**Hand-over note after the customer visit**

The customer makes cleaning machines and sells them from a catalogue to supermarkets, schools and warehouses. Its buyers can no longer staff the evening floor round. They want a self-driving scrubber-dryer for hard floors: it wets the floor, scrubs it and takes the dirty water up again. Volume is 150 a year.

**Work**
- 600 m² an hour in straight lanes at 0.5 m/s, without sweeping first, so screws and chips must go too.
- The floor behind it is dry enough to walk on, also in bends.
- 40 litres of clean water and room for as much dirty water. It must notice a full tank.
- 3 hours on a charge at 24 V and 800 W.
- At its dock it recharges within 3 hours, refills through a G1/2 coupling and empties itself.

**Building**
- Doors are 800 mm clear, and it must turn round in a 1.3 m aisle.
- Parking bays allow 950 mm of length. Staff want to see over it, so 1.1 m high at most.
- 150 kg at most, empty.
- It travels at 1 m/s, climbs 15-degree ramps full, and stays there without power. It scrubs on ramps of 1 in 12.

**People**
- It must notice people, glass doors, pallet feet and overhanging shelves.
- One fault in the stop circuit must not keep it running. IEC 63327 applies.
- Staff must be able to push a dead machine away, change the brush and wipe out the dirty tank without tools.

**Money**
- Production cost of 12,000 euro at most, and 80,000 euro for all tooling.

**Design reasoning**

## What the floor and the ramp ask

In lanes that overlap by 60 mm, a 450 mm brush cleans 0.39 m × 0.5 m/s × 3,600 = 702 m² an hour. That is a sixth more than asked, for turns and detours, so the brush is 450 long.

I work the loads with 175 kg filled. On 15 degrees the slope pulls with 175 × 9.81 × sin 15° = 444 N. Rolling resistance of 2 per cent adds 33 N. On wheels of 80 mm radius that is 477 × 0.08 / 2 = 19.1 N m each.

## Where weight and water go

| Choice | Taken | Rejected | Why it loses |
|---|---|---|---|
| Drive | two driven wheels behind, castor in the nose | one steered, driven nose wheel | uphill the nose is nearly unloaded, so the wheel would spin |
| Brush | one cylinder, 110 × 450 | two 225 mm discs | discs push screws and chips aside, and the brief wants them picked up |
| Tanks | stacked | side by side | 40 kg would move 122 mm off centre, a 48 N m tilt that changes as the water is used |
| Skin | vacuum-formed ABS | injection moulding | ten large steel moulds don't fit 80,000 euro |

Distances run from the front face. The axle lies at 520 mm and the castor's swivel at 153. The machine turns about the middle of its axle, and its farthest corner is √(232² + 520²) = 569 mm away. It therefore sweeps a 1.14 m circle.

Stacking keeps the length at about 860 mm but puts water high. The 20.5 kg battery answers that from low in the nose. Its middle is 392 mm ahead of the axle, which gives 20.5 × 9.81 × 0.392 = 79 N m against tipping back.

## Wheels that hold on a slope

Each wheel has a 0.8 N m motor and a 30:1 planetary reducer. At 90 per cent efficiency that gives 21.6 N m against the 19.1 needed. The spring brake holds 1 × 30 = 30 N m.

With the castor just unloaded, a wheel carries 858 N, 15.5 mm outside the middle of its outer bearing. The bearings stand 20 mm apart, so the outer one takes 858 × 35.5 / 20 = 1.5 kN. A sideways push of 0.3 × 858 N at the tyre's foot adds 257 × 80 / 20 = 1.0 kN. A 6005 bears about 6.5 kN at rest.

## A brush that rides on its bristles

A 300 W motor at 2,400 rpm drives the roller through a 16:40 toothed belt at 960 rpm, with 2.8 N m. The roller throws litter over a sloping lip into a drained tray.

Parallel links keep the deck level. A self-locking 500 N actuator with 60 mm stroke lifts it by 42. The remaining 18 runs its pin to the middle of a 36 mm slot, so the deck floats 18 each way. Gauge rollers land after 14 mm of sinking and keep the steel edges 6 mm off the floor.

## Drying, also in bends

The squeegee is 670 mm wide, 110 more than the brush on each side, and still passes the door. It hangs on the same kind of lift. Its blade is 214 mm behind the axle, so a 1 in 12 ramp asks for 214 / 12 = 17.8 mm of float. At its head the blades' bend adds 4, and 21.8 exceeds the 18 drawn.

It swings 8 degrees each way, since further swing would bring the blade's ends to the tyres. Two cams turn it straight as it rises. Its knobs sit in open slots, so it pulls off if it catches.

## Water and air

Both tanks are rotationally moulded polyethylene. At 0.1 bar of suction the recovery tank's roof carries about 10,000 Pa × 0.2 m² = 2 kN. It therefore has a 6 mm wall, grooves and a raised crest. How far it still sinks has to be worked out. Its floor falls 1 in 50 to a motorised drain valve.

The 350 W vacuum motor stands on a shelf above the wet and reaches the tank by a hose. A float ball shuts the air port when water reaches 739 mm above the floor, 8 above the full level.

## Materials and processes at 150 a year

| Pieces | Material | Process and what it asks |
|---|---|---|
| Ten skin panels | ABS, 4 mm | vacuum formed; 1.5° draft, rounded edges, trimmed seams |
| Chassis, shelf, lift brackets | steel S235, mostly 3 and 4 mm | laser cut, folded, welded, powder coated |
| Hoops and beams | S235 tube, 25 × 2 | bent or sawn |
| Brush deck | stainless 304 | laser cut, folded, welded |
| Console, spine, hatch | aluminium 5052 | laser cut, folded |
| Tanks | HDPE, 5 and 6 mm | rotational moulding; rounded steps |
| Axles, spindles | stainless 303 | turned, keyways milled |
| Hubs, bearing housings | aluminium 6061-T6 | turned |
| Pods, ducts, guards | PA12 | powder printed; no tool, undercuts allowed |
| Blades; seals | natural rubber; EPDM and foam | cut from sheet |

Motors, reducers, actuators, castor, brush, battery, sensors, valves and hoses are bought.

## Seeing, stopping and wiring

One lidar looks through a slot in the bumper, about 155 mm above the floor, and another stands on the roof. Four depth cameras, eight ultrasonic pairs for glass and ten short-range sensors fill the gaps.

The stop button has two contacts on separate cables to a safety relay. The relay drops the contactor. Its other output takes the torque off the wheel controller and the brush driver, and the wheel brakes close with it. A T-handle opens both brakes for pushing, but only while it is pulled.

Battery and wheel controller are wired with 16 mm² cores. The ultrasonic and range sensors hang on three buses; cameras and lidars have leads of their own to the computer. The cable holes in platform and shelf have grommets. The suction and drain hoses stand outside, in two channels of the rear panel, where staff can reach them.

## Building and servicing it

1. Weld and coat the chassis; fit pump, castor and drives.
2. Pin the brush deck to its links, slide the battery in from the front, and fit the squeegee's lift.
3. Set in the tanks, then bolt the hoops over them.
4. Add electronics, shelf and hoses, then panels, console and visor.
5. Hang the squeegee and connect its hose.

Three thumb nuts free the roller's end door, and the roller slides out on the left with the deck lowered. Two knobs open the recovery tank, whose float cage unclips by hand. The price of the stack is that a tank comes out only after the hoops.

## Verdict on each target

- **600 m² an hour at 0.5 m/s:** met, 702 in straight lanes.
- **Litter:** to be tested. The nose's strip brush ends 3 mm above the floor and may push screws ahead; it then needs a gap before the roller.
- **Dry floor:** to be tested. The squeegee's ends are open, and it swings only 8 degrees each way. The tightest bend that stays dry must be found, and routes planned no tighter.
- **40 litres in each tank:** met, with the clean water 479 mm above the floor and the dirty 731.
- **Noticing a full tank:** to be tested, and a weak spot. The draught may pull the ball shut before the full switch trips, and pickup would stop. The vacuum motor then moves no air and draws less current. Its driver measures this, and the computer stops the water and calls staff. How far the current falls must be tried.
- **24 V, 800 W:** voltage met; power to be tested. Brush and vacuum are rated at 650 W, which leaves at most 150 for the brush motor's losses and the rest. Computer and pump take 60 of that, so the brush driver's current limit has to be worked out.
- **3 hours:** to be tested when new, missed with age. Nominal capacity gives 24 × 105 / 800 = 3.15 h, and at 80 per cent health 2.5. For 3 h it then needs 800 × 3 / 24 / 0.8 = 125 Ah: 4 kg more, a larger bay, 0.4 h more charging.
- **Recharge:** met if the dock gives 50 A, 105 / 50 = 2.1 h.
- **G1/2 refill, self-emptying:** met on the machine's side, by a G1/2 socket and a motorised DN25 drain valve. The dock isn't drawn yet.
- **800 mm door:** met, 670.
- **1.3 m aisle:** met, 1.14.
- **950 long, 1.1 m high:** met, about 860 and 980 mm.
- **150 kg empty:** to be weighed. The estimate is 130 to 135, but the larger battery adds 4 and the other changes add more. At 150 the ramp asks 19.1 × 190 / 175 = 20.7 N m of each wheel, against 21.6 lasting and 45 at peak.
- **1 m/s:** met, 1.1 on the level.
- **15-degree ramp, full:** torque met, for climbing and holding. Grip is to be tested, and staying there nose downhill is missed: the castor then takes more of the weight, and only the rear wheels are braked, so the castor needs a spring brake too, on wheel and swivel. Missed at an abrupt foot: the raised squeegee touches above about 11 degrees. Clearing 15 takes 214 × tan 15° = 57 mm, so its lift must be redrawn for 62, with cams and skirts to match; a longer actuator alone would run into the tank above. The bumper's edge, 191 ahead of the castor's foot, needs 191 × tan 15° = 51 and stands 55 high. The castor should stay down to 18 degrees, to be tested; braking while backing down may lift it, so the tail needs catch rollers, high enough to clear the ramp's foot as well.
- **Scrubbing on 1 in 12:** missed. At the ramp's head the squeegee needs 21.8 mm of float downward. At its foot a worn brush, 134 behind the castor's foot and 195 ahead of the axle, needs 14 + 134 × 195 / 329 / 12 = 20.6. Both have 18, so slots and strokes must grow by 4.
- **Noticing people and obstacles:** missed for people, since no sensor is safety-rated, and to be tested for the rest. An empty pallet, 144 mm high, lies under the low lidar's beam. A safety-rated scanner below 144 mm, wired to the safety relay, must replace this lidar, in a rebuilt nose: the smallest are about 80 mm tall, and the gap there is 46. At the foot of a 15-degree ramp its beam meets the slope at most 144 / tan 15° − 191 = 346 mm ahead, so the machine must creep there with a shorter protective field.
- **One fault in the stop circuit, IEC 63327:** missed for vacuum, lifts and pump, and to be tested for the rest. A contactor alone would leave the brush running if it welded, so each of the relay's two outputs stops wheels and brush by itself. Vacuum, lifts and pump would then stop only by command. This stays open: lifts can pinch, so the relay's other output must open a second contactor in their supply.
- **Pushing a dead machine:** brake release and two grips provided; the force is to be tested. With a handle that locks it would run away on a ramp, so this one springs back. Missed for pushing upright: the T-handle sits about 450 mm above the floor. A lever at the grips must replace it and open all three brakes only while held; its clamp and its cables' way have to be worked out.
- **Brush and tank without tools:** met for the brush. The tank opens by hand too, but its far side lies about 330 mm beside the mouth, so wiping it out is to be tested; if an arm doesn't reach, the mouth must move inward, with spine and visor redrawn to clear it.
- **12,000 and 80,000 euro:** not costed; parts, forming tools and tank moulds have to be quoted first. Formed panels, rotational moulds, laser-cut sheet and printed housings serve both.

## Not yet safe on ramps and near people

The model that follows doesn't yet have the higher squeegee lift, the castor's brake, the catch rollers, the scanner in its rebuilt nose, the lever at the grips, the longer float, the second contactor or the larger battery. All hold up its release, the battery until the buyer says whether 3 hours when new are enough.

design.py (build123d, millimetres) builds the pieces and their assembly, and ends with product, the parts list, where each made piece names the folder of its shop programs. Its other words: bodies: what moves as one, the first standing still; joins: how the copies of a body hold; joints: a tree, each at 0 in the pose drawn; stops: copies that meet at the end of a range; loops: pins that close a linkage; couples: gears, screws, belts and cables; rolls: how it runs on the floor; springs: their two ends; cables: drawn only; order: each copy with the way it comes from, and how far; show: about six seconds of the product at work; along: threaded on before the wire is fixed; slings: cloth or cord fast to two bodies; carries: the load of its use; yearly: how many are made in a year; spec: the ratings, loads, sizes and flows of such a product; drives: what moves each axis; tools: tool points with their payload; unit: two parts of one bought reducer or screw. Part 1 of 6:

FILE: design.py
"""It drives toward -y, its left side is +x, and its front face is y = 0."""
import math
import re
from functools import cache

from build123d import *


# ---- The skin: vacuum-formed ABS
WALL, TOOL_R = 4, 2  # sheet as formed; edge radius of the forming tools
CORE = WALL + TOOL_R  # outer radius of the skin's edges
DRAFT, OVERRUN = 1.5, 18  # a tool runs on this far past the trimmed edge
SEAM = 1  # each panel stops this far short of a seam's middle
HALF_W = 282  # half the width over the side panels
FRONT_HALF, CORNER = 232, (280, 40)  # the flat of the front, and where its corner chamfer ends
SKIRT_Z, STEP_Z, LEDGE_Z, WAIST_Z, BAND_Z = 55, 91, 107, 142, 189  # levels of the bumper's waist; its edge clears the foot of a 15-degree ramp
LEDGE_IN, WAIST_IN = 17, 23
BELT_Z, CREASE_Z, BROW_Z, EAVE_Z, SHOULDER_Z, ROOF_Z = 259, 469, 715, 775, 783, 832
BROW_Y = 93  # the front leans back this far between crease and brow
SEAM_Y, SEAM_TOP_Y, EAVE_Y, REAR_SEAM_Y = 63, 183, 274, 656
ROOF_HALF, RIDGE_X, ROOF_Y = 232, 236, 245
SEAM_LEAN = 20  # the roof's two cross seams lean back
REAR_TILT = 2.5  # the rear panel leaves its tool upward by this, which gives its roof a draft
LOW_BACK_Y, LOW_BACK_HALF, BACK_FOOT_Z = 730, 222, 158
BULGE_Y, BULGE_Z, BULGE_FOOT_Z = 716, 510, 434
BACK_Y, BACK_HALF = 854, 204  # the flat back of the bulge
LIGHT = [(103, 332), (147, 382), (200, 389), (224, 410), (224, 436), (121, 422), (82, 377)]  # half the light: x, z
LIGHT_BEVEL = 2.5  # round the light's window
HOSE_X, CHANNEL_Y, CHANNEL_Z = 120, 808, (440, 812)  # drain hose and suction hose each stand in a channel up the bulge
HATCH = [(135, 199), (116, 237)]
LIDAR_SLOT = [(139, 128), (139, 167)]
ARCH = [(128, BACK_FOOT_Z - 20), (128, 232), (102, 258)]  # opening for the squeegee gear
SKIRT_EDGE = [(226, SKIRT_Z), (329, 141), (416, 141), (479, 78), (588, 78), (REAR_SEAM_Y - SEAM, BACK_FOOT_Z)]
NOSE = [(103, BROW_Y, BROW_Z + SEAM), (85, 55, 784), (46, 34, 823)]  # corners of the camera nose
FRONT_POCKET_Y, SIDE_POCKET_X, SKIRT_POCKET_X = 25, 255, 259
FRONT_POCKET = [(102, 474), (222, 474), (197, 528), (129, 528)]  # x, z of the rim
FRONT_POCKET_FLOOR = [(134, 490), (193, 490), (193, 523), (134, 523)]
SIDE_POCKET = [(149, 352), (265, 352), (265, 434), (172, 434)]  # y, z of the rim
SIDE_POCKET_FLOOR = [(184, 375), (251, 375), (251, 411), (192, 411)]
SKIRT_POCKET = [(410, 150), (474, 150), (474, 217), (410, 217)]
SKIRT_POCKET_FLOOR = [(420, 160), (458, 160), (458, 208), (420, 208)]
VISOR_Z, VISOR_TOP_Z, VISOR_BEVEL = 881, 909, 16
VISOR_TIP, VISOR_KNEE, VISOR_END_Y = (52, 21), (104, 300), 724
CONSOLE_HALF, CONSOLE_Y, CONSOLE_BACK_Y, CONSOLE_BACK_Z, HEIGHT = 100, 742, 850, 917, 980
GRIP_FOOT, GRIP_TIP = (198, 832, 862), (153, 725, 940)
POD_X = 305  # the pods make the overall width

# ---- Chassis and frame
SHEET, THIN, PLATE = 3, 2, 4
EDGE_BREAK = 0.3  # on cut edges that a hand meets, where the piece is too long for the tumbler
DECK_Z = 340  # top of the platform
FLANGE_X, FLANGE_Z = HALF_W - WALL, 238
BAY_Y, BAY_Z, BAY_HALF = (16, 201), 181, 226  # inside of the battery's bay, under the platform's nose
GATE_Y, GATE_HALF, GATE_TONGUE, STOP_Z = 23, 110, (60, 80), 275  # the bay's gate, behind the hatch
TAIL_HALF = 150
CHEEK_X, CHEEK_Y = 190, (440, 612)  # outer face of the drive cheeks; front and rear edges of their lower part
TRAY_Y, TRAY_Z, BULKHEAD_Y, BULKHEAD_Z = 343, 180, 618, (127, 334)
BATTERY = (450, 138, 152)  # low and over the castor, as the counterweight of the tanks
PAD, TANK_PAD_T, BAY_PAD_T, GATE_PAD_T = (100, 32), 25, 6, 12  # foam pads, squeezed by a third
CROSS_TUBES = (-62, 62)
TUBE, TUBE_WALL, HOOP_R, HOOP_Y = 25, 2, 75, (332, 612)
HOOP_X, HOOP_Z = FLANGE_X - SHEET - TUBE / 2, ROOF_Z - WALL - SHEET - TUBE / 2
BEAM_X, BEAM_END_Y, STAY_X, ROOF_NOSE_Y = 140, 798, 253, 146
DOCK_HALF, DOCK_Y, DOCK_Z = 60, (780, BACK_Y - WALL), 525
SHELF_Z, SHELF_HALF, SHELF_Y, LEG_Y = 548, 236, (52, 236), (52, 180)
SPLASH_Y, SPLASH_Z, SPLASH_T, SPLASH_HALF, SPLASH_WING = 238, 745, 1, 234, 14  # the wall between tanks and electrics
SPINE_HALF, SPINE_Y, UNDER_Z = 62, (254, 736), VISOR_Z + 3

# ---- Running gear
WHEEL_D, TREAD, RIM_D, AXLE_Y = 160, 55, 140, 520
AXLE_Z = WHEEL_D / 2
RIM_Z, COVER_T, COVER_SEAT = 10, 4, 2  # the rim stands this far outside the cheek; the cover's screws are sunk to a seat of 2
GEAR_RATIO = 30
CASTOR_Y, CASTOR_H, CASTOR_D, CASTOR_TRAIL = 153, 128, 100, 38
NOSE_Z = CASTOR_H + PLATE  # top of the castor plate
LIDAR_Y, TOP_LIDAR_Y = 64, 186
BRUSH_TOP_Z = 58

# ---- The two lifts share their parallel links, shafts and actuator
LINK, LINK_HALF, EAR_X, SHAFT_D = 70, 60, 61.5, 10
LUG_H, LUG_GAP, PIN_D, PIN_HOLE, PLAY = 26, 21, 6, 6.4, 0.4
CLOSED, STROKE = 165, 60  # the actuator from pin to pin, and its stroke
# Deck and squeegee rise by LIFT. In work the rest of the stroke takes the pin down its slot of FLOAT, so that both follow the floor by 18 each way (a ramp of 1 in 12, or the brush's wear)
LIFT, FLOAT = 42, 36

# ---- Brush deck, from the floor under the roller with the deck lowered
ROLLER_Y, ROLLER_D, ROLLER_L, DECK_UP = 325, 110, 450, 18
ROLLER_Z = ROLLER_D / 2
HOOD_Y, HOOD_Z, CHEEK_IN = (-65, 107), 120, 228
DECK_PIVOT_Y, DECK_PIVOT_Z, DECK_LUG = -31, (150, 220), (-105, -98, 104)
DECK_EDGE_Z, GAUGE_Y, BRISTLE_SET = 20, -67, 14  # the deck rides on its brush; the gauge rollers land when the bristles, 23 long, have worn by 11 and bent by 3
RAMP_Y, RAMP_ANGLE, RAMP_L, FLAP_L = 56, 60, 24, 46  # the debris tray's front lip, and the rubber flap on it
BELT_PITCH, BELT_TEETH, PULLEY_TEETH, BELT_W = 5, 90, (40, 16), 15  # HTD 5M
BELT_CENTRES, BELT_LEAN, MOTOR_L = 153.8, 12, 150
SPRAY_Y, SPRAY_Z, SPRAY_X, SPRAY_TOP = -55, 90, 215, HOOD_Z + 18

# ---- Squeegee, from the floor under its swing pin with the squeegee lowered
SWING_Y, SQUEEGEE_UP, SWING = 645, 15, 8  # swung further, the blade's ends would come to the tyres
SQUEEGEE_W, BLADE_R, BLADE_H, BLADE_BACK = 670, 600, 55, 89
BAR_W, BAR_H, BAR_ANGLE, REAR_T, FRONT_T = 20, 30, 32, 4, 3
BAR_R = BLADE_R - REAR_T - BAR_W / 2
BOLT_Z, BOLT_ANGLES, PEG_ANGLES, STRAP_H = 38, (5.7, 13.7, 22.4, 29.5), (3.7, 10.8, 26.5), 20
SHOE_ANGLE, KNOB_ANGLE, END_ANGLE = 7.1, 12.2, 31
ARM_Z = BLADE_H + PLATE
SHOULDER_L, THRUST_T = 10, 4.6
HEAD_Z = ARM_Z - 1 + SHOULDER_L
TRAIL_X, TRAIL_Y, TRAIL_D, BLADE_SET = 198, 100, 30, 4  # the trailing rollers land when the blades have bent over by BLADE_SET
HEAD_PIVOT_Y, HEAD_PIVOT_Z, HEAD_LUG = 62, (170, 230), (106, BULKHEAD_Y + LUG_H - SWING_Y, HEAD_Z + PLATE + FLOAT + 11)
STOP_R, STOP_ANGLE = 49, 24
CAM_X, ARM_FRONT, CAM_GAP, CAM_ANGLE, CAM_Z = 83, -29, 5, 19, (68, 100)  # the cams that centre the rising squeegee

# ---- Water and air
TANK_HALF, TANK_Y, SOLUTION_WALL, RECOVERY_WALL = 244, 244, 5, 6
TANK_R, STEP_R, ROOT_R = 15, 8, 4  # radii of a tank's edges, and of the edges and roots of its steps
SOLUTION_END, TONGUE, SOLUTION_Z, FILL_Z = 618, (155, 716), 490, 479  # 40 litres up to FILL_Z
FALL = 1 / 50  # the recovery tank's floor, and the roof that it stands on, fall rearward and to the left, to SOLUTION_Z at the drain
SUMP, SUMP_Z = (-178, 178, 352, 598), TRAY_Z + 2  # a third of them lie between the drive cheeks
NESTS, NEST_Z = [(-90, -30, 290, 490), (20, 80, 290, 490)], 516  # they end short of the way from the mouth to the drain
FILLER, CHIMNEY_D, CHIMNEY_R, CHIMNEY_Z, FILLER_BORE = (176, 492), 96, 46, 818, 70
WELL_R, WELL_Z, HUG = 57, 798, 0.6  # the well round the filler; the rubber collars are cut this much under size
RECOVERY_END, LOBE, RECOVERY_Z, FULL_Z = 658, (140, 694), 748, 731  # 40 litres up to FULL_Z; the lobe at the rear corner holds the drain
CREST, CREST_Z = (-50, 58, 304, 636), 783
LID, TURRET, TURRET_R, TURRET_Z, MOUTH, LID_SIZE, LID_T = (-147, 472), (142, 240), 20, 842, (110, 184), (134, 232), 6
PORT_Z, PIPE_HOLE = 774, 42  # inlet and air port stand in the turret, above the water; only their bare pipes pass under the hoops, 7 clear
GASKET_T, SQUEEZED, FOAM_T, FOAM_SQUEEZED = 2, 1.6, 3, 2  # flat seals of rubber and of foam, free and fitted
VACUUM_AT, HORN, EXHAUST = (-140, 158, 632), (-98, -50, 33), (-180, 212, DECK_Z)
DRAIN_X, DRAIN_Y, DRAIN_Z = 186, 648, 262
SPOUT = (160, 612, 50)  # ahead of the squeegee's whole swing, and inside the wheel
HOSE_BORE, OVERFLOW_BORE, STUB_L, STUB_WALL = 38, 19, 30, 1.5
BOARD, BOARD_T, BOARD_AT, STANDOFF = (150, 76), 1.6, (110, 140), 10

CLEAR = {3: 3.4, 4: 4.5, 5: 5.5, 6: 6.6, 8: 9}
NUT_HOLE = {3: 4.2, 4: 5.4, 5: 6.4, 6: 8.7}  # for self-clinching nuts
PITCH = {3: 0.5, 4: 0.7, 5: 0.8, 6: 1, 8: 1.25, 10: 1.5, 12: 1.75}
SIDES = (1, -1)
UP, DOWN, LEFT, RIGHT, AHEAD, ASTERN = (0, 0, 1), (0, 0, -1), (1, 0, 0), (-1, 0, 0), (0, -1, 0), (0, 1, 0)


# ======== Ways of building that many pieces share
CENTRE = Vector(0, 400, 500)


def level(z):
    return Plane.XY.offset(z)


def across(y):
    """Sketched in x and z; it faces forward."""
    return Plane.XZ.offset(-y)


def along(x):
    """Sketched in y and z; it faces left."""
    return Plane.YZ.offset(x)


def face_at(point, normal):
    return Plane(Vector(point), z_dir=Vector(normal).normalized())


def facet(a, b, c, inner=CENTRE):
    """The plane through three corners, facing away from a point inside."""
    a, b, c = Vector(a), Vector(b), Vector(c)
    normal = (b - a).cross(c - a).normalized()
    return Plane(a, x_dir=(b - a).normalized(), z_dir=normal if normal.dot(a - Vector(inner)) > 0 else -normal)


def above(z):
    return face_at((0, 0, z), DOWN)


def below(z):
    return face_at((0, 0, z), UP)


def ahead_of(y):
    return face_at((0, y, 0), ASTERN)


def behind(y):
    return face_at((0, y, 0), AHEAD)


def beyond(plane):
    return face_at(plane.origin, -plane.z_dir)


def flip(point):
    x, y, z = point
    return (-x, y, z)


def both(*planes):
    """Planes of the left side, and their images on the right."""
    return [*planes, *(face_at(flip(p.origin), flip(p.z_dir)) for p in planes)]


def paired(half):
    """An outline that is symmetric about x = 0, from one half."""
    return [*half, *[(-x, v) for x, v in half[::-1]]]


def seat(point, normal=UP, x_dir=None):
    """The place of a screw or fitting: z points out of the work."""
    normal = Vector(normal).normalized()
    if x_dir:
        x_dir = Vector(x_dir) - normal * Vector(x_dir).dot(normal)
    return Plane(Vector(point), x_dir=x_dir, z_dir=normal).location


def way_of(place):
    return Plane(place).z_dir


def seat_on(plane, x=None, y=None, z=None, x_dir=None):
    """The place on a slanted face that has the two given coordinates."""
    start, way = Vector(x or 0, y or 0, z or 0), Vector(x is None, y is None, z is None)
    return seat(start + way * ((plane.origin - start).dot(plane.z_dir) / way.dot(plane.z_dir)), plane.z_dir, x_dir)


def mirrored(places):
    """Places on the left, then their images on the right."""
    return [*places, *(seat(flip(p.position), flip(way_of(p)), flip(Plane(p).x_dir)) for p in places)]


def within(origins, places):
    return [origin * place for origin in origins for place in places]


def backs(places, depth):
    """Where nuts sit, this far behind the screws' heads."""
    return within(places, [seat((0, 0, -depth), DOWN)])


def ring(radius, count, z=0, normal=UP, start=0):
    return [Rot(Z=start + 360 * k / count) * seat((radius, 0, z), normal) for k in range(count)]


def grid(dx, dy, z=0, normal=UP):
    return [seat((x, y, z), normal) for x in sorted({-dx / 2, dx / 2}) for y in sorted({-dy / 2, dy / 2})]


def outline(plane, points, radius=0):
    with BuildSketch(plane) as shape:
        Polygon(*points, align=None)
        if radius:
            fillet(shape.vertices(), radius)
    return shape.sketch


def span(u0, u1, v0, v1):
    return [(u0, v0), (u1, v0), (u1, v1), (u0, v1)]


def about(middle, size, grow=0):
    """The limits of a rectangle round a middle."""
    return [c + s * (length / 2 + grow) for c, length in zip(middle, size) for s in (-1, 1)]


def slab(plane, points, thickness, radius=0, mode=Mode.ADD):
    """Sketches an outline on the plane and extrudes it."""
    extrude(outline(plane, points, radius), amount=abs(thickness), dir=plane.z_dir * math.copysign(1, thickness), mode=mode)


def window(plane, points, radius=0, depth=12):
    """Cuts an outline through, depth to each side of the plane."""
    slab(plane.offset(-depth), points, 2 * depth, radius, Mode.SUBTRACT)


def bore(places, d, depth=12):
    with Locations(*places):
        Hole(d / 2, depth)


def tap(places, d, depth):
    """Blind threads, drilled three pitches deeper."""
    bore(places, d, depth)
    bore(places, round(d - PITCH[d], 1), depth + 3 * PITCH[d])


def post(places, d, height, mode=Mode.ADD):
    with Locations(*places):
        Cylinder(d / 2, height, align=(Align.CENTER, Align.CENTER, Align.MIN), mode=mode)


def turned(profile, edge=0.5):
    """Revolves a profile of (radius, z) about z, with its outer corners chamfered."""
    with BuildSketch(Plane.XZ) as section:
        Polygon(*profile, align=None)
        face = section.faces()[0]
        corners = [v for v in section.vertices() if v.X > 0 and sum(face.is_inside((v.X + a, v.Y + b, 0)) for a in (-0.05, 0.05) for b in (-0.05, 0.05)) == 1]
        if edge:
            chamfer(corners, edge)
    revolve(section.sketch, Axis.Z)


def steps(start, *lengths):
    """The side of a stepped shaft or bore from z = start: a (diameter, end) for each step."""
    points = []
    for d, end in lengths:
        points += [(d / 2, start), (d / 2, end)]
        start = end
    return points


def solid_of(side):
    return [(0, side[0][1]), *side, (0, side[-1][1])]


def flange(plane, a, b, leg, t, angle=90):
    """Folds a leg from the edge a-b of a sheet that lies on the plane, left of that edge. The inner radius is t."""
    p, q, up = plane.from_local_coords(a), plane.from_local_coords(b), plane.z_dir * t
    edge, way = Face(Wire.make_polygon([p, q, q + up, p + up])), (q - p).normalized()
    hinge = Axis(p + up * 2, -way) if angle > 0 else Axis(p - up, way)
    revolve(edge, hinge, abs(angle))
    extrude(edge.rotate(hinge, abs(angle)), amount=leg, dir=way.cross(plane.z_dir).rotate(Axis((0, 0, 0), hinge.direction), abs(angle)))


def folded(plane, line, t, length):
    """A strip folded along its middle line, with an inner radius of t."""
    with BuildSketch(plane) as section:
        with BuildLine():
            FilletPolyline(*line, radius=1.5 * t)
        trace(line_width=t)
    extrude(section.sketch, amount=abs(length), dir=plane.z_dir * math.copysign(1, length))


def edges_broken(sheet, shortest=0):
    """The sheet with the outline and windows of both its sides chamfered. Round holes, and edges up to the shortest, stay as they are cut."""
    with BuildPart() as piece:
        add(sheet)
        faces = piece.faces()
        sides, rims = list(faces.sort_by(SortBy.AREA)[-2:]), []
        for side in sides:  # a side runs on over its bends
            for edge in side.edges():
                other = next((f for f in faces if f != side and edge in f.edges()), side)
                if other.normal_at(edge @ 0.5).dot(side.normal_at(edge @ 0.5)) > 0.99:
                    sides += [other] * (other not in sides)
                elif edge.geom_type in (GeomType.LINE, GeomType.CIRCLE) and not edge.is_closed and edge.length > shortest:
                    rims.append(edge)
        chamfer(rims, EDGE_BREAK)
    return piece.part


def square_tube(plane, length):
    with BuildPart() as piece:
        with BuildSketch(plane):
            RectangleRounded(TUBE, TUBE, 3)
            RectangleRounded(TUBE - 2 * TUBE_WALL, TUBE - 2 * TUBE_WALL, 3 - TUBE_WALL, mode=Mode.SUBTRACT)
        extrude(amount=length)
    return piece.part


def piped(points, radius, d, bore_d):
    """A tube along straights and bends."""
    with BuildLine() as route:
        FilletPolyline(*points, radius=radius)
    with BuildSketch(Plane(points[0], z_dir=Vector(points[1]) - Vector(points[0]))) as section:
        Circle(d / 2)
        Circle(bore_d / 2, mode=Mode.SUBTRACT)
    sweep(section.sketch, route.wire())


def leaning(plane, pull, near=None):
    """The plane, turned by the draft toward the way that its panel leaves the tool; it turns where it is nearest to near."""
    pivot = Vector(near).project_to_plane(plane) if near else plane.origin
    return face_at(pivot, plane.z_dir + Vector(pull).normalized() * math.tan(math.radians(DRAFT)))


def faceted(planes, inset=0):
    """The block that the planes bound, each of them moved in by inset."""
    with BuildPart() as block:
        with Locations(CENTRE):
            Box(1600, 1600, 1600)
        for plane in planes:
            split(bisect_by=plane.offset(-inset), keep=Keep.BOTTOM)
    return block.part


def dent(rim, floor, face):
    """What a sensor pocket, from a rim on the face to a floor, takes from a panel's core."""
    middle = sum((Vector(p) for p in rim + floor), Vector()) / (2 * len(rim))
    sides = [facet(rim[k - 1], rim[k], floor[k], middle) for k in range(len(rim))]
    return faceted([*sides, facet(*floor[:3], middle), face.offset(-2)], -CORE)


def grown(core, amount):
    with BuildPart() as body:
        add(core)
        offset(amount=amount, kind=Kind.ARC)
    return body.part


def formed(core, *trims):
    """The sheet that is drawn over a tool with this core, trimmed along planes."""
    add(grown(core, CORE))
    add(grown(core, TOOL_R), mode=Mode.SUBTRACT)
    for plane in trims:
        split(bisect_by=plane, keep=Keep.BOTTOM)


def front_y(z):
    return BROW_Y * (z - CREASE_Z) / (BROW_Z - CREASE_Z)


def waist(face):
    """The three facets of the waist that runs along an upright face: ledge, sensor band and overhang."""
    foot, way = Vector(face.origin.X, face.origin.Y, 0), face.z_dir.cross(Vector(UP))
    corners = [foot - face.z_dir * depth + Vector(0, 0, z) for depth, z in ((0, STEP_Z), (LEDGE_IN, LEDGE_Z), (WAIST_IN, WAIST_Z), (0, BAND_Z))]
    inner = foot - face.z_dir * 200 + Vector(0, 0, WAIST_Z)
    return [facet(a, a + way, b, inner) for a, b in zip(corners, corners[1:])]


def on_arc(radius, angle, z=0):
    """A point of the squeegee's curve, at an angle from its middle."""
    return Vector(0, radius, z).rotate(Axis.Z, -angle) + Vector(0, BLADE_BACK - BLADE_R, 0)


def radial(radius, angles, z, way=1):
    return mirrored([seat(on_arc(radius, a, z), (on_arc(1, a) - on_arc(0, a)) * way, UP) for a in angles])


# ======== The facets of the skin
FRONT, BACK, LOW_BACK, ROOF = behind(0), ahead_of(BACK_Y), ahead_of(LOW_BACK_Y), below(ROOF_Z)
SIDE = face_at((HALF_W, 0, 0), LEFT)
SLOPE = facet((0, 0, CREASE_Z), (1, 0, CREASE_Z), (0, BROW_Y, BROW_Z))
CHAMFER = facet((FRONT_HALF, 0, 0), (*CORNER, 0), (FRONT_HALF, 0, 1))
UPPER_CHAMFER = facet((FRONT_HALF, 0, CREASE_Z), (RIDGE_X, BROW_Y, BROW_Z), (*CORNER, CREASE_Z))
SHOULDER = facet((HALF_W, 0, SHOULDER_Z), (HALF_W, 1, SHOULDER_Z), (ROOF_HALF, 0, ROOF_Z))
FRONT_SEAM = facet((HALF_W, SEAM_Y, BELT_Z), (0, SEAM_Y, BELT_Z), (HALF_W, SEAM_TOP_Y, BROW_Z), (0, 0, BROW_Z))
EAVE_SEAM = facet((HALF_W, SEAM_TOP_Y, BROW_Z), (0, SEAM_TOP_Y, BROW_Z), (HALF_W, EAVE_Y, EAVE_Z), (0, 0, ROOF_Z))
SEAM_WAY = Vector(ASTERN).rotate(Axis.X, -SEAM_LEAN)
BROW_SEAM, ROOF_SEAM = face_at((HALF_W, EAVE_Y, EAVE_Z), SEAM_WAY), face_at((HALF_W, REAR_SEAM_Y, EAVE_Z), SEAM_WAY)
NOSE_FACE = facet(flip(NOSE[0]), NOSE[0], NOSE[2])
NOSE_CHEEK = facet(NOSE[0], NOSE[1], (104, front_y(SHOULDER_Z), SHOULDER_Z))
NOSE_FLANK = facet(NOSE[1], NOSE[2], (110, ROOF_Y, ROOF_Z))
NOSE_TOP = facet(NOSE[2], flip(NOSE[2]), (0, TOP_LIDAR_Y - 45, ROOF_Z))
RIDGE = leaning(face_at((RIDGE_X, 150, EAVE_Z), LEFT), -SEAM_WAY)
SCOOP = [(RIDGE_X, front_y(722), 722), (RIDGE_X, 177, 774), (279, 136, 722), (279, 230, 785), (RIDGE_X, 233, 828)]
SCOOP_FLOOR = facet(*SCOOP[:3])
UNDER_BULGE = facet((0, LOW_BACK_Y, BULGE_FOOT_Z), (1, LOW_BACK_Y, BULGE_FOOT_Z), (0, BACK_Y, BULGE_Z))
VISOR_SIDE = leaning(face_at((VISOR_KNEE[0], 0, VISOR_Z), LEFT), UP)
CONSOLE_SLOPE = Plane((0, CONSOLE_Y, HEIGHT), x_dir=RIGHT, z_dir=(0, HEIGHT - CONSOLE_BACK_Z, CONSOLE_BACK_Y - CONSOLE_Y))
CAMERA_PLATE = Plane(seat_on(NOSE_FACE, x=0, z=766, x_dir=LEFT))
CAMERA = (90, 21, 25)
POD_FACE = Plane(seat((HALF_W + CAMERA[1] / 2 + 0.1, 644, 709), Vector(AHEAD).rotate(Axis.X, 22), DOWN))
REAR_SIDE = leaning(face_at((HALF_W, REAR_SEAM_Y, 0), LEFT), ASTERN)
FALL_WAY, COUPLING_MID = Vector(FALL, FALL, 1).normalized(), 36
TANK_FLOOR = face_at(Vector(DRAIN_X, DRAIN_Y, SOLUTION_Z - COUPLING_MID) + FALL_WAY * COUPLING_MID, FALL_WAY)

# ======== Where things sit: screws, by the face that their heads bear on, and fittings
BAND_MID = (LEDGE_Z + WAIST_Z) / 2
SIDE_SCREWS = [seat((HALF_W, y, BELT_Z + 13), LEFT) for y in (103, 275, 298, 584, 602)] + [seat((HALF_W, y, 750), LEFT) for y in (305, 425, 545)]
SKIRT_SCREWS = [seat((HALF_W, y, BELT_Z - 9), LEFT) for y in (103, 275, 298, 587)] + [seat((HALF_W, 587, 207), LEFT)]
CORNER_SCREWS = [[seat_on(CHAMFER, x=x, z=BELT_Z + dz) for x in (240, 255)] for dz in (11, -10)]
CORNER_TAB = seat_on(UPPER_CHAMFER, x=253, z=563, x_dir=UPPER_CHAMFER.z_dir.cross(Vector(LEFT)))
TAB_HOLES = grid(19, 0)
FRONT_SCREWS = mirrored(CORNER_SCREWS[0] + within([CORNER_TAB], TAB_HOLES))
BUMPER_SIDE = leaning(face_at((HALF_W, SEAM_Y, 0), LEFT), AHEAD)
BUMPER_SCREWS = mirrored(CORNER_SCREWS[1] + [seat_on(waist(FRONT)[1], x=193, z=116), seat_on(BUMPER_SIDE, y=55, z=70)])
HATCH_SCREWS = mirrored([seat((72, 0, z), AHEAD) for z in (208, 228)])
REAR_SCREWS = mirrored([seat((x, LOW_BACK_Y, DECK_Z - 17), ASTERN) for x in (45, 135)])
NOSE_SCREWS = mirrored([seat_on(NOSE_CHEEK, y=88, z=758)])
SCOOP_TABS = mirrored([seat_on(SCOOP_FLOOR, x=250, z=755, x_dir=Vector(SCOOP[1]) - Vector(SCOOP[0]))])
SCOOP_HOLES = grid(24, 0)
VISOR_SCREWS = mirrored([seat_on(VISOR_SIDE, y=y, z=896) for y in (366, 540, 712)])
SPINE_SCREWS = mirrored([seat((38, y, ROOF_Z + THIN)) for y in (272, 470, 650)])
UNDER_SCREWS = mirrored([seat((SPINE_HALF + 13, y, UNDER_Z + THIN)) for y in (290, 500, 700)])
CONSOLE_SCREWS = [seat((x, y, ROOF_Z + THIN)) for x in (-15, 70) for y in (775, 815)]
FASCIA_SCREWS = mirrored([seat((62, CONSOLE_Y - THIN, z), AHEAD) for z in (ROOF_Z + 14, HEIGHT - 17)])
POD_SCREWS = [seat_on(beyond(REAR_SIDE.offset(-WALL)), y=y, z=z) for y, z in ((668, 759), (684, 646), (707, 646))]  # from inside the rear panel
POD_END_SCREWS = [seat((295, 630, 764), UP, ASTERN), seat((295, 696, 635), DOWN, ASTERN)]
BEZEL_SCREWS = mirrored([seat((49, SPINE_Y[0] - THIN, UNDER_Z - 8), AHEAD)])
POD_WAY = seat(POD_FACE.from_local_coords((0, 0, -CAMERA[2] - 13)), LEFT)
USB_HOLE, USB_SLOT = 16, (15, 9)  # they pass a moulded USB-C plug of 12.35 x 6.5
FIN_HALF, FIN_H, FIN_Y, FIN_END_Y = 44, 15, (32, 84), 250
TRACKER, TRACKER_AT, TRACKER_PLAY = (54, 16, 11), (0, 38, UNDER_Z - 13), 0.6  # the tracking camera is glued on the floor of its pocket, which is this much wider and higher
FIN_SCREWS = mirrored([seat((x, y, UNDER_Z + THIN)) for x, y in ((24, 68), (FIN_HALF - 6, FIN_END_Y - 10))])
SONARS = {"front": mirrored([seat((163, FRONT_POCKET_Y, 506), AHEAD, LEFT)]),
          "side": mirrored([seat((SIDE_POCKET_X, 221, 393), LEFT, ASTERN)]),
          "brow": mirrored([seat_on(RIDGE, y=152, z=779, x_dir=(0, 5, 3))]),
          "rear": mirrored([seat((181, BACK_Y, 560), ASTERN, UP)])}
RANGERS = {"bumper": mirrored([seat_on(waist(FRONT)[1], x=162, z=BAND_MID, x_dir=UP), seat_on(waist(CHAMFER)[1], x=243, z=BAND_MID, x_dir=UP)]),
           "skirt": [seat_on(waist(SIDE)[1], y=112, z=BAND_MID, x_dir=UP), seat((SKIRT_POCKET_X, 444, 184), LEFT, UP)],
           "brow": mirrored([seat_on(SLOPE, x=162, z=757, x_dir=LEFT)])}
SONAR_HEADS, SONAR_D, RANGER_EYES, RANGER_D = grid(25, 0), 18, grid(16, 0), 11
LIDARS, LIDAR_HOLES = [Pos(0, LIDAR_Y, NOSE_Z), Pos(0, TOP_LIDAR_Y, ROOF_Z + PLATE)], grid(40, 40, -PLATE, DOWN)
BASE_SCREWS = within(LIDARS[1:], grid(82, 58))
CAMERAS = [CAMERA_PLATE.location * Pos(0, 0, 2) * Rot(Z=90), *mirrored([POD_FACE.location]), seat((0, BACK_Y, 750), ASTERN, LEFT)]  # the last finds the dock
CAMERA_HOLES = grid(45, 0, -CAMERA[2] - 3, DOWN)  # two M3, 45 apart
DISPLAY, STOP_BUTTON, START_BUTTON = (CONSOLE_SLOPE.location * Pos(x, v) for x, v in ((-27, -62), (66, -92), (66, -40)))
DISPLAY_CUT, DISPLAY_HOLES = (122, 84), grid(100, 96, 3)
CONTACTS, INLET = mirrored([seat((32, BACK_Y, 660), ASTERN)]), seat((0, DOCK_Y[1], 560), ASTERN, UP)  # dock contacts, and the water inlet under them
CONTACT_WASHER = (24, 8.4, 2)
KEY_SWITCH, RELEASE = seat((-185, BACK_Y, 720), ASTERN, LEFT), seat_on(UNDER_BULGE, x=-60, y=790, x_dir=LEFT)
HOSE_CLIP, CLIP_OUT = seat((HOSE_X, CHANNEL_Y, 700), ASTERN, LEFT), 28
CLIP_SCREWS = within([HOSE_CLIP], grid(32, 0, -WALL, DOWN))
SUCTION_HOLE = seat((-HOSE_X, CHANNEL_Y, PORT_Z), ASTERN)
GRIP_WAY = (Vector(GRIP_TIP) - Vector(GRIP_FOOT)).normalized()
GRIP_L, GRIP_RISE = round((Vector(GRIP_TIP) - Vector(GRIP_FOOT)).length), math.degrees(math.asin(GRIP_WAY.Z))
STEMS = [seat((*GRIP_FOOT[:2], ROOF_Z), UP, (GRIP_WAY.X, GRIP_WAY.Y, 0)), seat((-GRIP_FOOT[0], GRIP_FOOT[1], ROOF_Z), UP, (-GRIP_WAY.X, GRIP_WAY.Y, 0))]
GRIP_SEAT = Pos(0, 0, GRIP_FOOT[2] - ROOF_Z) * Rot(Y=90 - GRIP_RISE)
STEM_T, STEM_PAD_T = 6, 8
STEM_HOLES = [seat((x, 0, STEM_T)) for x in (36, 56)]

FEET = mirrored([Pos(HOOP_X, y, DECK_Z) for y in HOOP_Y])
FOOT_HOLES = grid(0, 52, PLATE)
SHELF_SCREWS = mirrored([seat((SHELF_HALF + 14, y, DECK_Z + SHEET)) for y in (108, 162)])
BULKHEAD_SCREWS = mirrored([seat((CHEEK_X + SHEET, 588, z), LEFT) for z in (184, 310)])
GATE_SCREWS = mirrored([seat((85, GATE_Y + 21, DECK_Z + SHEET))])
CASTOR = Pos(0, CASTOR_Y, CASTOR_H) * Rot(Z=-90)
CASTOR_HOLES = grid(80, 60, -3, DOWN)
PILLARS = mirrored([Pos(x, y, BRUSH_TOP_Z + SHEET) for x, y in ((110, 46), (228, 104))])
PILLAR_L = CASTOR_H - BRUSH_TOP_Z - SHEET
BRISTLE_LINE = [(258, 114), (258, 52), (220, 20)]
BRISTLE_SCREWS = mirrored([seat((x, y, BRUSH_TOP_Z + SHEET)) for x, y in ((60, 20), (185, 20), (258, 98))])
DRIVES = [seat((s * CHEEK_X, AXLE_Y, AXLE_Z), (s, 0, 0), UP) for s in SIDES]
CARRIER_HOLES, COVER_HOLES, FLANGE_HOLES = ring(38, 4, 6, start=45), ring(54, 3, RIM_Z + TREAD + COVER_SEAT, start=40), ring(45, 4, -72, DOWN, 45)
PUMP, FOOT_T, BARB_L = seat((-CHEEK_X, 470, 275), RIGHT, UP), 3, 20  # pump and feed valve have feet, and are screwed on from outside
PUMP_HOLES, PUMP_INLET, PUMP_OUTLET = grid(40, 68, FOOT_T), seat((40, 27 + BARB_L, 38), ASTERN), seat((40, -27 - BARB_L, 38), AHEAD, LEFT)
FEED_VALVE, VALVE_FOOT, VALVE_L = PUMP * PUMP_OUTLET * Pos(0, 0, 6), -14, 58
VALVE_HOLES = [seat((-18, VALVE_FOOT + FOOT_T, z), ASTERN) for z in (10, 54)]
PUMP_SCREWS, VALVE_SCREWS = within([PUMP], PUMP_HOLES), within([FEED_VALVE], VALVE_HOLES)
NIPPLES = OUTLET, FILL_NIPPLE = seat((-150, 565, SUMP_Z), DOWN, LEFT), seat_on(TANK_FLOOR, x=0, y=684)
OVERFLOW, NECK = seat_on(TANK_FLOOR, x=-56, y=684), Pos(*FILLER, CHIMNEY_Z)
SPIGOT, TANK_INLET = beyond(TANK_FLOOR).location, seat((-HOSE_X, LID[1] + TURRET[1] / 2, PORT_Z), ASTERN, RIGHT)
BAFFLE_HOLES = [Pos(x, 30, 0) for x in (-12, 44)]
SWITCH_BOSSES = [seat((-70, 565, SUMP_Z), DOWN, LEFT), seat_on(TANK_FLOOR, x=-116, y=681, x_dir=LEFT), seat((100, 574, RECOVERY_Z), UP, LEFT)]  # empty, filled, full
FITTING_IN, BOSS_H, BOSS_D, BOSS_HOLE, OVERFLOW_HOLE, INSERT_HOLE = 5, 19, 38, 32, 22, 7
G_HALF, G_THREE_QUARTERS, G_PITCH = 20.96, 26.44, 1.814
LEVEL_FLOAT, FLOAT_STOPS, SWITCH_HEAD = (23, 20), (-56, -28), 8  # the float passes the core of the G3/4 thread, 24.6
LEVEL_SWITCHES = within(SWITCH_BOSSES, [Pos(0, 0, BOSS_H + SQUEEZED)])
LID_AT, LID_HOLES = Pos(*LID, TURRET_Z), grid(0, MOUTH[1] + 20)
AIR_PORT, VACUUM = seat((LID[0], LID[1] - TURRET[1] / 2, PORT_Z), AHEAD, LEFT), seat(VACUUM_AT, LEFT, UP)
PORT_HOLES, VACUUM_HOLES = grid(68, 0), ring(58, 4, -SHEET - SQUEEZED, DOWN, 45)
STUBS = [VACUUM * seat((0, 0, -SHEET - SQUEEZED), DOWN), seat(EXHAUST)]
VACUUM_FEET = [seat((VACUUM_AT[0] - 24, VACUUM_AT[1] + s * 48, SHELF_Z + SHEET)) for s in SIDES]
BATTERY_AT = Pos(0, BAY_Y[1] - 2 * BAY_PAD_T / 3 - BATTERY[1] / 2, BAY_Z)
STOP_AT = Pos(0, GATE_Y + SHEET + TUBE / 2, STOP_Z)
TANK_PADS = [seat((sum(CREST[:2]) / 2, y, HOOP_Z - TUBE / 2), DOWN, LEFT) for y in HOOP_Y]  # pads, by the face that they are stuck to
BAY_PADS = mirrored([seat((120, BAY_Y[1], STOP_Z), AHEAD, LEFT), seat((120, 134, DECK_Z - SHEET), DOWN, LEFT)])
GATE_PADS = mirrored([STOP_AT * seat((55, TUBE / 2, 0), ASTERN, LEFT)])
# The cased electrics, each with two M4 ears: its middle; length, width and height; the terminals and sockets on its top
CASES = {"Wheel controller": ((-20, 170, DECK_Z), (200, 64, 40), {"+": (40, -18), "-": (18, -18), "left motor": (86, -8), "left brake": (70, 18), "left encoder": (52, 18), "right motor": (-30, -8),
                                                                   "right brake": (-4, 18), "right encoder": (14, 18), "torque off": (-4, -18), "torque off out": (-44, -18), "can in": (-62, -18), "can out": (-86, -18)}),
         "Brush driver": ((-180, 98, DECK_Z), (56, 64, 40), {"+": (16, -20), "-": (16, -2), "motor": (-16, 18), "can in": (16, 18), "can out": (-16, -20), "torque off": (0, -8)}),
         "Vacuum driver": ((-96, 98, DECK_Z), (56, 64, 40), {"+": (16, 0), "-": (16, 18), "motor": (-4, -18), "can in": (-16, 4)}),
         "Contactor": ((20, 98, DECK_Z), (90, 64, 40), {"+": (34, -18), "-": (34, 2), "wheel +": (10, 6), "wheel -": (-8, 6), "brush +": (-34, -20), "brush -": (-20, -20), "vacuum +": (-34, 0),
                                                        "vacuum -": (-34, 18), "board": (-4, -20), "coil": (12, -20), "mirror": (22, 19)}),
         "Fuse block": ((160, 98, DECK_Z), (72, 64, 40), {"+": (0, -2), "-": (24, -2), "drives +": (-24, -18), "drives -": (-24, 2), "charge +": (0, 19), "charge -": (24, 19), "converter": (-24, 19),
                                                         "board": (-6, -21), "key": (12, -21)}),
         "Charge diode": ((160, 170, DECK_Z), (80, 64, 40), {"in": (16, -4), "out": (-20, 6)}),
         "Computer": ((126, 186, SHELF_Z), (160, 92, 52), dict(zip(("supply", "can", "board", "front camera", "low lidar", "service", "rear camera", "screen", "fin", "top lidar", "right camera", "left camera"),
                                                                   [(x, y) for y in (-32, 8) for x in range(-66, 45, 22)]))),
         "Converter": ((150, 98, SHELF_Z), (74, 64, 32), {"in": (-22, -8), "out": (-22, 16)}),
         "Safety relay": ((64, 116, SHELF_Z), (44, 44, 50), dict(zip(("torque off", "mirror", "board", "release", "start feed", "start", "stop 1", "stop 2"),
                                                                     [(-14, -14), (0, -14), (14, -14), (-14, 0), (0, 0), (-14, 14), (0, 14), (14, 14)])))}
SOCKET_H = 4
CASE_SCREWS = {name: within([Pos(*at)], grid(size[0] + 12, 0, 3)) for name, (at, size, _) in CASES.items()}
BOARD_HOLES = grid(BOARD[0] - 8, BOARD[1] - 8)
STANDOFFS = within([seat((*BOARD_AT, SHELF_Z), DOWN, RIGHT)], BOARD_HOLES)
BOARD_PLACE = seat((*BOARD_AT, SHELF_Z - STANDOFF), DOWN, RIGHT)  # it hangs face down under the shelf, out of the drips
BOARD_PLUGS = {**{name: (-60 + 13.5 * k, -30) for k, name in enumerate(("deck", "light", "squeegee", "drain", "fill", "coil", "pump", "feed", "mid bus", "drives"))},
               **{name: (-34 + 18 * k, 30) for k, name in enumerate(("computer", "safety", "top bus", "levels", "low bus", "supply"))}}
CABLE_HOLE, WAY_Y, SHELF_WAY_Y = 22, (47, 222), (72, 216)
PLATFORM_WAYS = [seat((x, y, DECK_Z)) for y, xs in zip(WAY_Y, ((150, 190), (-224, -139, -32, 0, 96, 132, 168, 204))) for x in xs]
PLATFORM_DRAINS = mirrored([Pos(x, y, DECK_Z) for x, y in ((30, 248), (256, 270))])
BAY_WAY, LIDAR_WAY = seat((110, 46, BAY_Z)), seat((0, TOP_LIDAR_Y, ROOF_Z - WALL - SHEET), DOWN)
LIDAR_WAY_D = 38  # the brow slides on over the grommet
CHEEK_WAYS = mirrored([seat((CHEEK_X, 459, 153), LEFT)])
SERVICE_SOCKET, ISOLATOR = (seat((x, GATE_Y, 218), AHEAD, LEFT) for x in (-16, 40))
SHELF_WAYS = [seat((x, y, SHELF_Z)) for y, xs in zip(SHELF_WAY_Y, ((12, 44, 76), (-46, -14, 18))) for x in xs]
FIN_WAY, SPINE_WAY, CONSOLE_WAY = seat((0, 41, UNDER_Z - 2), UP, LEFT), seat((0, 276, ROOF_Z)), seat((0, CONSOLE_Y, ROOF_Z + 36), AHEAD)
DUCT_WAYS = [SPINE_WAY * Pos(0, 0, UNDER_Z + THIN - ROOF_Z), CONSOLE_WAY * Pos(0, 0, THIN)]

DECK, SQUEEGEE = Pos(0, ROLLER_Y, DECK_UP), Pos(0, SWING_Y, SQUEEGEE_UP)
DECK_TILT, HEAD_TILT = (math.degrees(math.asin((rise - LIFT / 2) / LINK)) for rise in (DECK_UP, SQUEEGEE_UP))
LINKS = [origin * Pos(0, y, z) * Rot(X=tilt) * Pos(0, -LINK, 0)
         for origin, y, zs, tilt in ((DECK, DECK_PIVOT_Y, DECK_PIVOT_Z, DECK_TILT), (SQUEEGEE, HEAD_PIVOT_Y, HEAD_PIVOT_Z, HEAD_TILT)) for z in zs]
PIVOTS = [(link * Pos(0, y, 0)).position for link in LINKS for y in (0, LINK)]
LUG_PINS = [(DECK * Pos(DECK_LUG)).position, (SQUEEGEE * Pos(HEAD_LUG)).position]
TOP_PINS = [Vector(x, y0 + y, z + LIFT + CLOSED) for y0, (x, y, z) in zip((ROLLER_Y, SWING_Y), (DECK_LUG, HEAD_LUG))]
LUG_SIDES = (LUG_GAP / 2, -LUG_GAP / 2 - SHEET)
TOP_LUGS = [seat(pin + Vector(x, 0, 0), LEFT, root) for pin, root in zip(TOP_PINS, (UP, AHEAD)) for x in LUG_SIDES]
DECK_LUGS, HEAD_LUGS = ([seat(pin + Vector(x, 0, 0), LEFT, DOWN) for x in LUG_SIDES] for pin in LUG_PINS)
MOTOR_AT = Vector(0, 0, BELT_CENTRES).rotate(Axis.X, BELT_LEAN) + Vector(0, 0, ROLLER_Z)
HUBS = [seat((s * (CHEEK_IN + SHEET), 0, ROLLER_Z), (s, 0, 0), MOTOR_AT - Vector(0, 0, ROLLER_Z)) for s in (-1, 1)]  # driven, idler
BRUSH_MOTOR = HUBS[0] * Pos(BELT_CENTRES, 0, -SHEET)
HUB_HOLES, MOTOR_HOLES = ring(27, 3, 5), ring(33, 4, SHEET, start=45)
DOOR_HOLES = [seat((CHEEK_IN + SHEET, y, z), LEFT) for y, z in ((24, 120), (58, 106), (92, 104))]
GAUGE_AXLES = [seat((x, GAUGE_Y, TRAIL_D / 2 + BRISTLE_SET), way) for x, way in ((CHEEK_IN, LEFT), (-CHEEK_IN - SHEET, RIGHT))]
GUARD_HOLES = [HUBS[0] * seat((u, s * v, 3)) for u, v in ((92, 49), (150, 51)) for s in SIDES]
TRAY_SCREWS, TRAY_PINS = ([seat((s * (CHEEK_IN + SHEET), 88, z), (s, 0, 0)) for z in (34, 56)] for s in SIDES)
BLADE_BOLTS, WING_NUTS = radial(BAR_R - BAR_W / 2 - FRONT_T - THIN, BOLT_ANGLES, BOLT_Z, -1), radial(BLADE_R + THIN, BOLT_ANGLES, BOLT_Z)
KNOBS, SHOE_SCREWS, END_SCREWS = (mirrored([seat(on_arc(BAR_R, a, z))]) for a, z in ((KNOB_ANGLE, ARM_Z + PLATE), (SHOE_ANGLE, ARM_Z + 4), (END_ANGLE, ARM_Z)))
SHOE = Pos(on_arc(BAR_R, 0, ARM_Z))
ELBOW = SHOE * Pos(0, 0, 18) * Rot(Z=155)
TRAIL_SCREWS = [seat((TRAIL_X + SHEET, 84, z), LEFT) for z in (28, 43)]
TRAIL_AXLES = mirrored([seat((TRAIL_X + SHEET, TRAIL_Y + 8, TRAIL_D / 2 + BLADE_SET), LEFT)])
STOP_SCREW = Rot(Z=STOP_ANGLE) * seat((STOP_R, 0, HEAD_Z), DOWN)
SPRING_POSTS = [seat((EAR_X + SHEET, BULKHEAD_Y + 18, 142), LEFT), SQUEEGEE * seat((EAR_X + SHEET, HEAD_PIVOT_Y - 4, 202), LEFT)]
SPRING_ENDS = [(p * Pos(0, 0, 10)).position for p in SPRING_POSTS]


# ======== The skin. Each panel has a faceted core; its forming tool and its outside are that core, grown and rounded.
@cache
def front_core():
    side = leaning(face_at((HALF_W, SEAM_Y, BELT_Z), LEFT), -FRONT_SEAM.z_dir)
    ends = [leaning(end, AHEAD) for end in (above(BELT_Z - OVERRUN), below(BROW_Z + OVERRUN))]
    pocket = dent([(x, front_y(z), z) for x, z in FRONT_POCKET], [(x, FRONT_POCKET_Y, z) for x, z in FRONT_POCKET_FLOOR], SLOPE)
    with BuildPart() as core:
        add(faceted([FRONT, SLOPE, *both(CHAMFER, UPPER_CHAMFER, side), *ends, ahead_of(SEAM_TOP_Y + OVERRUN)], CORE))
        add([pocket, pocket.mirror(Plane.YZ)], mode=Mode.SUBTRACT)
    return core.part


def make_front_panel():
    with BuildPart() as panel:
        formed(front_core(), above(BELT_Z + SEAM), below(BROW_Z - SEAM), FRONT_SEAM)
        window(across(0), paired(LIGHT), 3)
        chamfer(panel.faces().filter_by(Plane.XZ).sort_by(Axis.Y)[0].inner_wires()[0].edges(), LIGHT_BEVEL)
        bore(FRONT_SCREWS, CLEAR[5], 7)
        bore(within(SONARS["front"], SONAR_HEADS), SONAR_D + 0.5, 6)
    return panel.part

@cache
def bumper_core():
    faces = [FRONT, *both(CHAMFER, BUMPER_SIDE)]
    bottom, top = (leaning(end, AHEAD) for end in (above(SKIRT_Z - OVERRUN), below(BELT_Z + OVERRUN)))
    foot = ahead_of(SEAM_Y + OVERRUN)
    ledge, band, overhang = zip(*(waist(face) for face in faces))
    (_, slot_foot), (_, slot_top) = LIDAR_SLOT
    chin = facet((68, 0, STEP_Z - 1), (46, 0, slot_foot), (82, LEDGE_IN, LEDGE_Z), (0, 40, LEDGE_Z))
    lip = facet((0, 0, BAND_Z + 6), (1, 0, BAND_Z + 6), (0, 4, slot_top))
    lip_side = facet((58, 0, BAND_Z + 6), (46, 4, slot_top), (72, 11, slot_top), (0, 40, slot_top))
    with BuildPart() as core:
        add(faceted([*faces, *ledge, bottom, foot], CORE))
        add(faceted([*faces, *overhang, top, foot], CORE))
        add(faceted([*band, above(STEP_Z - 10), below(BAND_Z + 10), foot], CORE))
        add(faceted([FRONT, *both(chin), above(STEP_Z - 20), face_at((0, 0, slot_foot + 14), (0, -1, 3)), ahead_of(50)], CORE))
        add(faceted([FRONT, lip, *both(lip_side), below(BAND_Z + 25), face_at((0, 6, slot_top - 12), (0, -1, -3)), ahead_of(50)], CORE))
    return core.part


def make_bumper():
    with BuildPart() as panel:
        formed(bumper_core(), above(SKIRT_Z), below(BELT_Z - SEAM), ahead_of(SEAM_Y - SEAM))
        window(across(0), paired(LIDAR_SLOT), 5, 45)
        window(across(0), paired(HATCH), 4)
        bore(BUMPER_SCREWS, CLEAR[5], 7)
        bore(within(RANGERS["bumper"], RANGER_EYES), RANGER_D + 0.5, 6)
    return panel.part


def side_blank(z0, z1, depth):
    ends = [leaning(end, LEFT, (HALF_W, 0, 0)) for end in (behind(SEAM_Y - OVERRUN), ahead_of(REAR_SEAM_Y + OVERRUN), above(z0 - OVERRUN), below(z1 + OVERRUN))]
    return faceted([SIDE, *ends, beyond(SIDE.offset(-depth))], CORE)


@cache
def side_core():
    with BuildPart() as core:
        add(side_blank(BELT_Z, EAVE_Z, 44))
        add(dent([(HALF_W, *p) for p in SIDE_POCKET], [(SIDE_POCKET_X, *p) for p in SIDE_POCKET_FLOOR], SIDE), mode=Mode.SUBTRACT)
    return core.part


SIDE_OUTLINE = outline(along(HALF_W), [(SEAM_Y + SEAM, BELT_Z + SEAM), (REAR_SEAM_Y - SEAM, BELT_Z + SEAM), (REAR_SEAM_Y - SEAM, EAVE_Z - SEAM), (EAVE_Y + SEAM, EAVE_Z - SEAM), (SEAM_TOP_Y + SEAM, BROW_Z - SEAM)])
with BuildSketch(along(HALF_W)) as skirt_edge:
    Polygon((SEAM_Y + SEAM, SKIRT_Z), *SKIRT_EDGE, (REAR_SEAM_Y - SEAM, BELT_Z - SEAM), (SEAM_Y + SEAM, BELT_Z - SEAM), align=None)
    fillet([v for v in skirt_edge.vertices() if (round(v.X), round(v.Y)) in SKIRT_EDGE[1:3]], 5)
SKIRT_OUTLINE = skirt_edge.sketch


@cache
def make_left_side_panel():
    with BuildPart() as panel:
        formed(side_core())
        extrude(SIDE_OUTLINE, amount=33, both=True, mode=Mode.INTERSECT)
        bore(SIDE_SCREWS, CLEAR[5], 7)
        bore(within(SONARS["side"][:1], SONAR_HEADS), SONAR_D + 0.5, 6)
    return panel.part


def other_hand(part):
    with BuildPart() as image:
        add(part)
        mirror(about=Plane.YZ, mode=Mode.REPLACE)
    return image.part


def make_right_side_panel():
    return other_hand(make_left_side_panel())


@cache
def skirt_core():
    tip, ledge_end, hollow = (HALF_W, 290, BAND_Z), (HALF_W - LEDGE_IN, 158, LEDGE_Z), (HALF_W, 100, WAIST_Z)
    run_out = [facet(tip, (HALF_W - WAIST_IN, 171, WAIST_Z), ledge_end, hollow), facet(tip, ledge_end, (HALF_W, 171, STEP_Z), hollow)]
    with BuildPart() as core:
        add(side_blank(SKIRT_Z, BELT_Z, 42))
        add(faceted([*(beyond(p) for p in waist(SIDE)), *run_out, SIDE], -CORE), mode=Mode.SUBTRACT)
        add(dent([(HALF_W, *p) for p in SKIRT_POCKET], [(SKIRT_POCKET_X, *p) for p in SKIRT_POCKET_FLOOR], SIDE), mode=Mode.SUBTRACT)
    return core.part


@cache
def make_left_skirt():
    with BuildPart() as panel:
        formed(skirt_core())
        extrude(SKIRT_OUTLINE, amount=30, both=True, mode=Mode.INTERSECT)
        bore(SKIRT_SCREWS, CLEAR[5], 7)
        bore(within(RANGERS["skirt"], RANGER_EYES), RANGER_D + 0.5, 6)
    return panel.part


def make_right_skirt():
    return other_hand(make_left_skirt())


@cache
def brow_core():
    pull, knee_y = -SEAM_WAY, front_y(SHOULDER_Z)
    side = leaning(face_at((HALF_W, EAVE_Y, EAVE_Z), LEFT), pull)
    forehead = facet((0, knee_y, SHOULDER_Z), (1, knee_y, SHOULDER_Z), (0, ROOF_Y, ROOF_Z))
    chin, foot = leaning(face_at((0, 60, BROW_Z - 6), pull.cross(Vector(RIGHT))), pull), BROW_SEAM.offset(OVERRUN)
    scoop = faceted([beyond(RIDGE), beyond(SCOOP_FLOOR), beyond(facet(SCOOP[1], *SCOOP[3:]))], -CORE)
    with BuildPart() as core:
        add(faceted([SLOPE, forehead, ROOF, *both(UPPER_CHAMFER, SHOULDER, side), chin, foot], CORE))
        add([scoop, scoop.mirror(Plane.YZ)], mode=Mode.SUBTRACT)
        add(faceted([NOSE_FACE.offset(12), NOSE_TOP, ROOF, *both(NOSE_CHEEK, NOSE_FLANK), chin, foot], CORE))
    return core.part


BROW_TRIMS = [above(BROW_Z + SEAM), EAVE_SEAM.offset(-SEAM), BROW_SEAM.offset(-SEAM), NOSE_FACE]


def make_brow():
    with BuildPart() as panel:
        formed(brow_core(), *BROW_TRIMS[:3])
        add(faceted([beyond(NOSE_FACE), *both(face_at((NOSE[0][0] + 1, 0, 0), LEFT))]), mode=Mode.SUBTRACT)
        bore(NOSE_SCREWS, CLEAR[4], 7)
        bore(SPINE_SCREWS[::3] + BASE_SCREWS, CLEAR[5], 9)
        bore(within(SCOOP_TABS, SCOOP_HOLES), CLEAR[3], 7)
        bore(within(LIDARS[1:], LIDAR_HOLES), 7, 7)
        bore([SPINE_WAY], 22, 7)
        bore(LIDARS[1:], LIDAR_WAY_D, 9)
        bore(within(SONARS["brow"], SONAR_HEADS), SONAR_D + 0.5, 6)
        bore(within(RANGERS["brow"], RANGER_EYES), RANGER_D + 0.5, 6)
    return panel.part


@cache
def roof_core():
    side = leaning(face_at((HALF_W, 0, EAVE_Z), LEFT), UP)
    ends = [leaning(end, UP, (0, 0, ROOF_Z)) for end in (behind(EAVE_Y - OVERRUN), ahead_of(REAR_SEAM_Y + 2.5 * OVERRUN))]
    return faceted([ROOF, *both(SHOULDER, side), *ends, above(EAVE_Z - OVERRUN)], CORE)


ROOF_TRIMS = [beyond(BROW_SEAM).offset(-SEAM), ROOF_SEAM.offset(-SEAM)]
LID_PLAY, FILLER_WAY = 4, 100  # the tank's turret rises through the cover on the right, and the filler cap lies flush in it on the left
LID_WAY = span(*about(LID, TURRET, LID_PLAY))


def make_top_cover():
    with BuildPart() as panel:
        formed(roof_core(), above(EAVE_Z + SEAM), *ROOF_TRIMS)
        bore(SPINE_SCREWS[1::3] + SPINE_SCREWS[2::3], CLEAR[5], 9)
        window(level(ROOF_Z), LID_WAY, TURRET_R + LID_PLAY, 6)
        bore([Pos(*FILLER, ROOF_Z)], FILLER_WAY, 6)
    return panel.part


@cache
def rear_core():
    pull = Vector(ASTERN).rotate(Axis.X, REAR_TILT)
    common = [*both(REAR_SIDE), face_at((0, REAR_SEAM_Y - OVERRUN, BACK_FOOT_Z), -pull)]
    bottom = leaning(face_at((0, LOW_BACK_Y, BACK_FOOT_Z - OVERRUN), pull.cross(Vector(LEFT))), pull)
    low_corner = facet((HALF_W, REAR_SEAM_Y + 10, 0), (LOW_BACK_HALF, LOW_BACK_Y, 0), (LOW_BACK_HALF, LOW_BACK_Y, 1))
    corner = facet((HALF_W, BULGE_Y, 0), (BACK_HALF, BACK_Y, 0), (BACK_HALF, BACK_Y, 1))
    under_corner = facet((HALF_W, BULGE_Y, BULGE_Z), (BACK_HALF - 10, BACK_Y, BULGE_Z), (HALF_W, REAR_SEAM_Y + 4, BULGE_FOOT_Z))
    channel = dent([(x, BACK_Y, z) for x, z in span(HOSE_X - 44, HOSE_X + 44, *CHANNEL_Z)],
                   [(x, CHANNEL_Y, z) for x, z in span(HOSE_X - 30, HOSE_X + 30, CHANNEL_Z[0], CHANNEL_Z[1] - 8)], BACK)
    with BuildPart() as core:
        add(faceted([*common, LOW_BACK, *both(low_corner), bottom, below(BULGE_Z + 50)], CORE))
        add(faceted([*common, BACK, UNDER_BULGE, ROOF, *both(corner, under_corner, SHOULDER)], CORE))
        add([channel, channel.mirror(Plane.YZ)], mode=Mode.SUBTRACT)
    return core.part


REAR_TRIMS = [behind(REAR_SEAM_Y + SEAM), above(BACK_FOOT_Z), beyond(ROOF_SEAM).offset(-SEAM)]
DRAIN_HOLE = seat((DRAIN_X, LOW_BACK_Y, DRAIN_Z), ASTERN)
INLET_D, DRAIN_D = 38, 50
CAMERA_WAY = span(*about((0, CAMERAS[3].position.Z), CAMERA[:2], 2))


def make_rear_panel():
    with BuildPart() as panel:
        formed(rear_core(), *REAR_TRIMS)
        window(across(LOW_BACK_Y), paired(ARCH), 8)
        bore(REAR_SCREWS + CONSOLE_SCREWS, CLEAR[5], 9)
        bore(within(STEMS, STEM_HOLES), CLEAR[6], 12)
        bore(CLIP_SCREWS, CLEAR[4], 7)
        bore(CONTACTS, CLEAR[8], 7)
        bore([INLET], INLET_D, 7)
        bore([KEY_SWITCH, RELEASE], 22.5, 7)
        bore(within(SONARS["rear"], SONAR_HEADS), SONAR_D + 0.5, 6)
        window(across(BACK_Y), CAMERA_WAY, 12, 6)
        bore([DRAIN_HOLE], DRAIN_D, 7)
        bore([SUCTION_HOLE], PIPE_HOLE, 7)
        bore(mirrored([POD_WAY]), USB_HOLE, 20)
        bore(mirrored(POD_SCREWS), CLEAR[4], 7)
    return panel.part
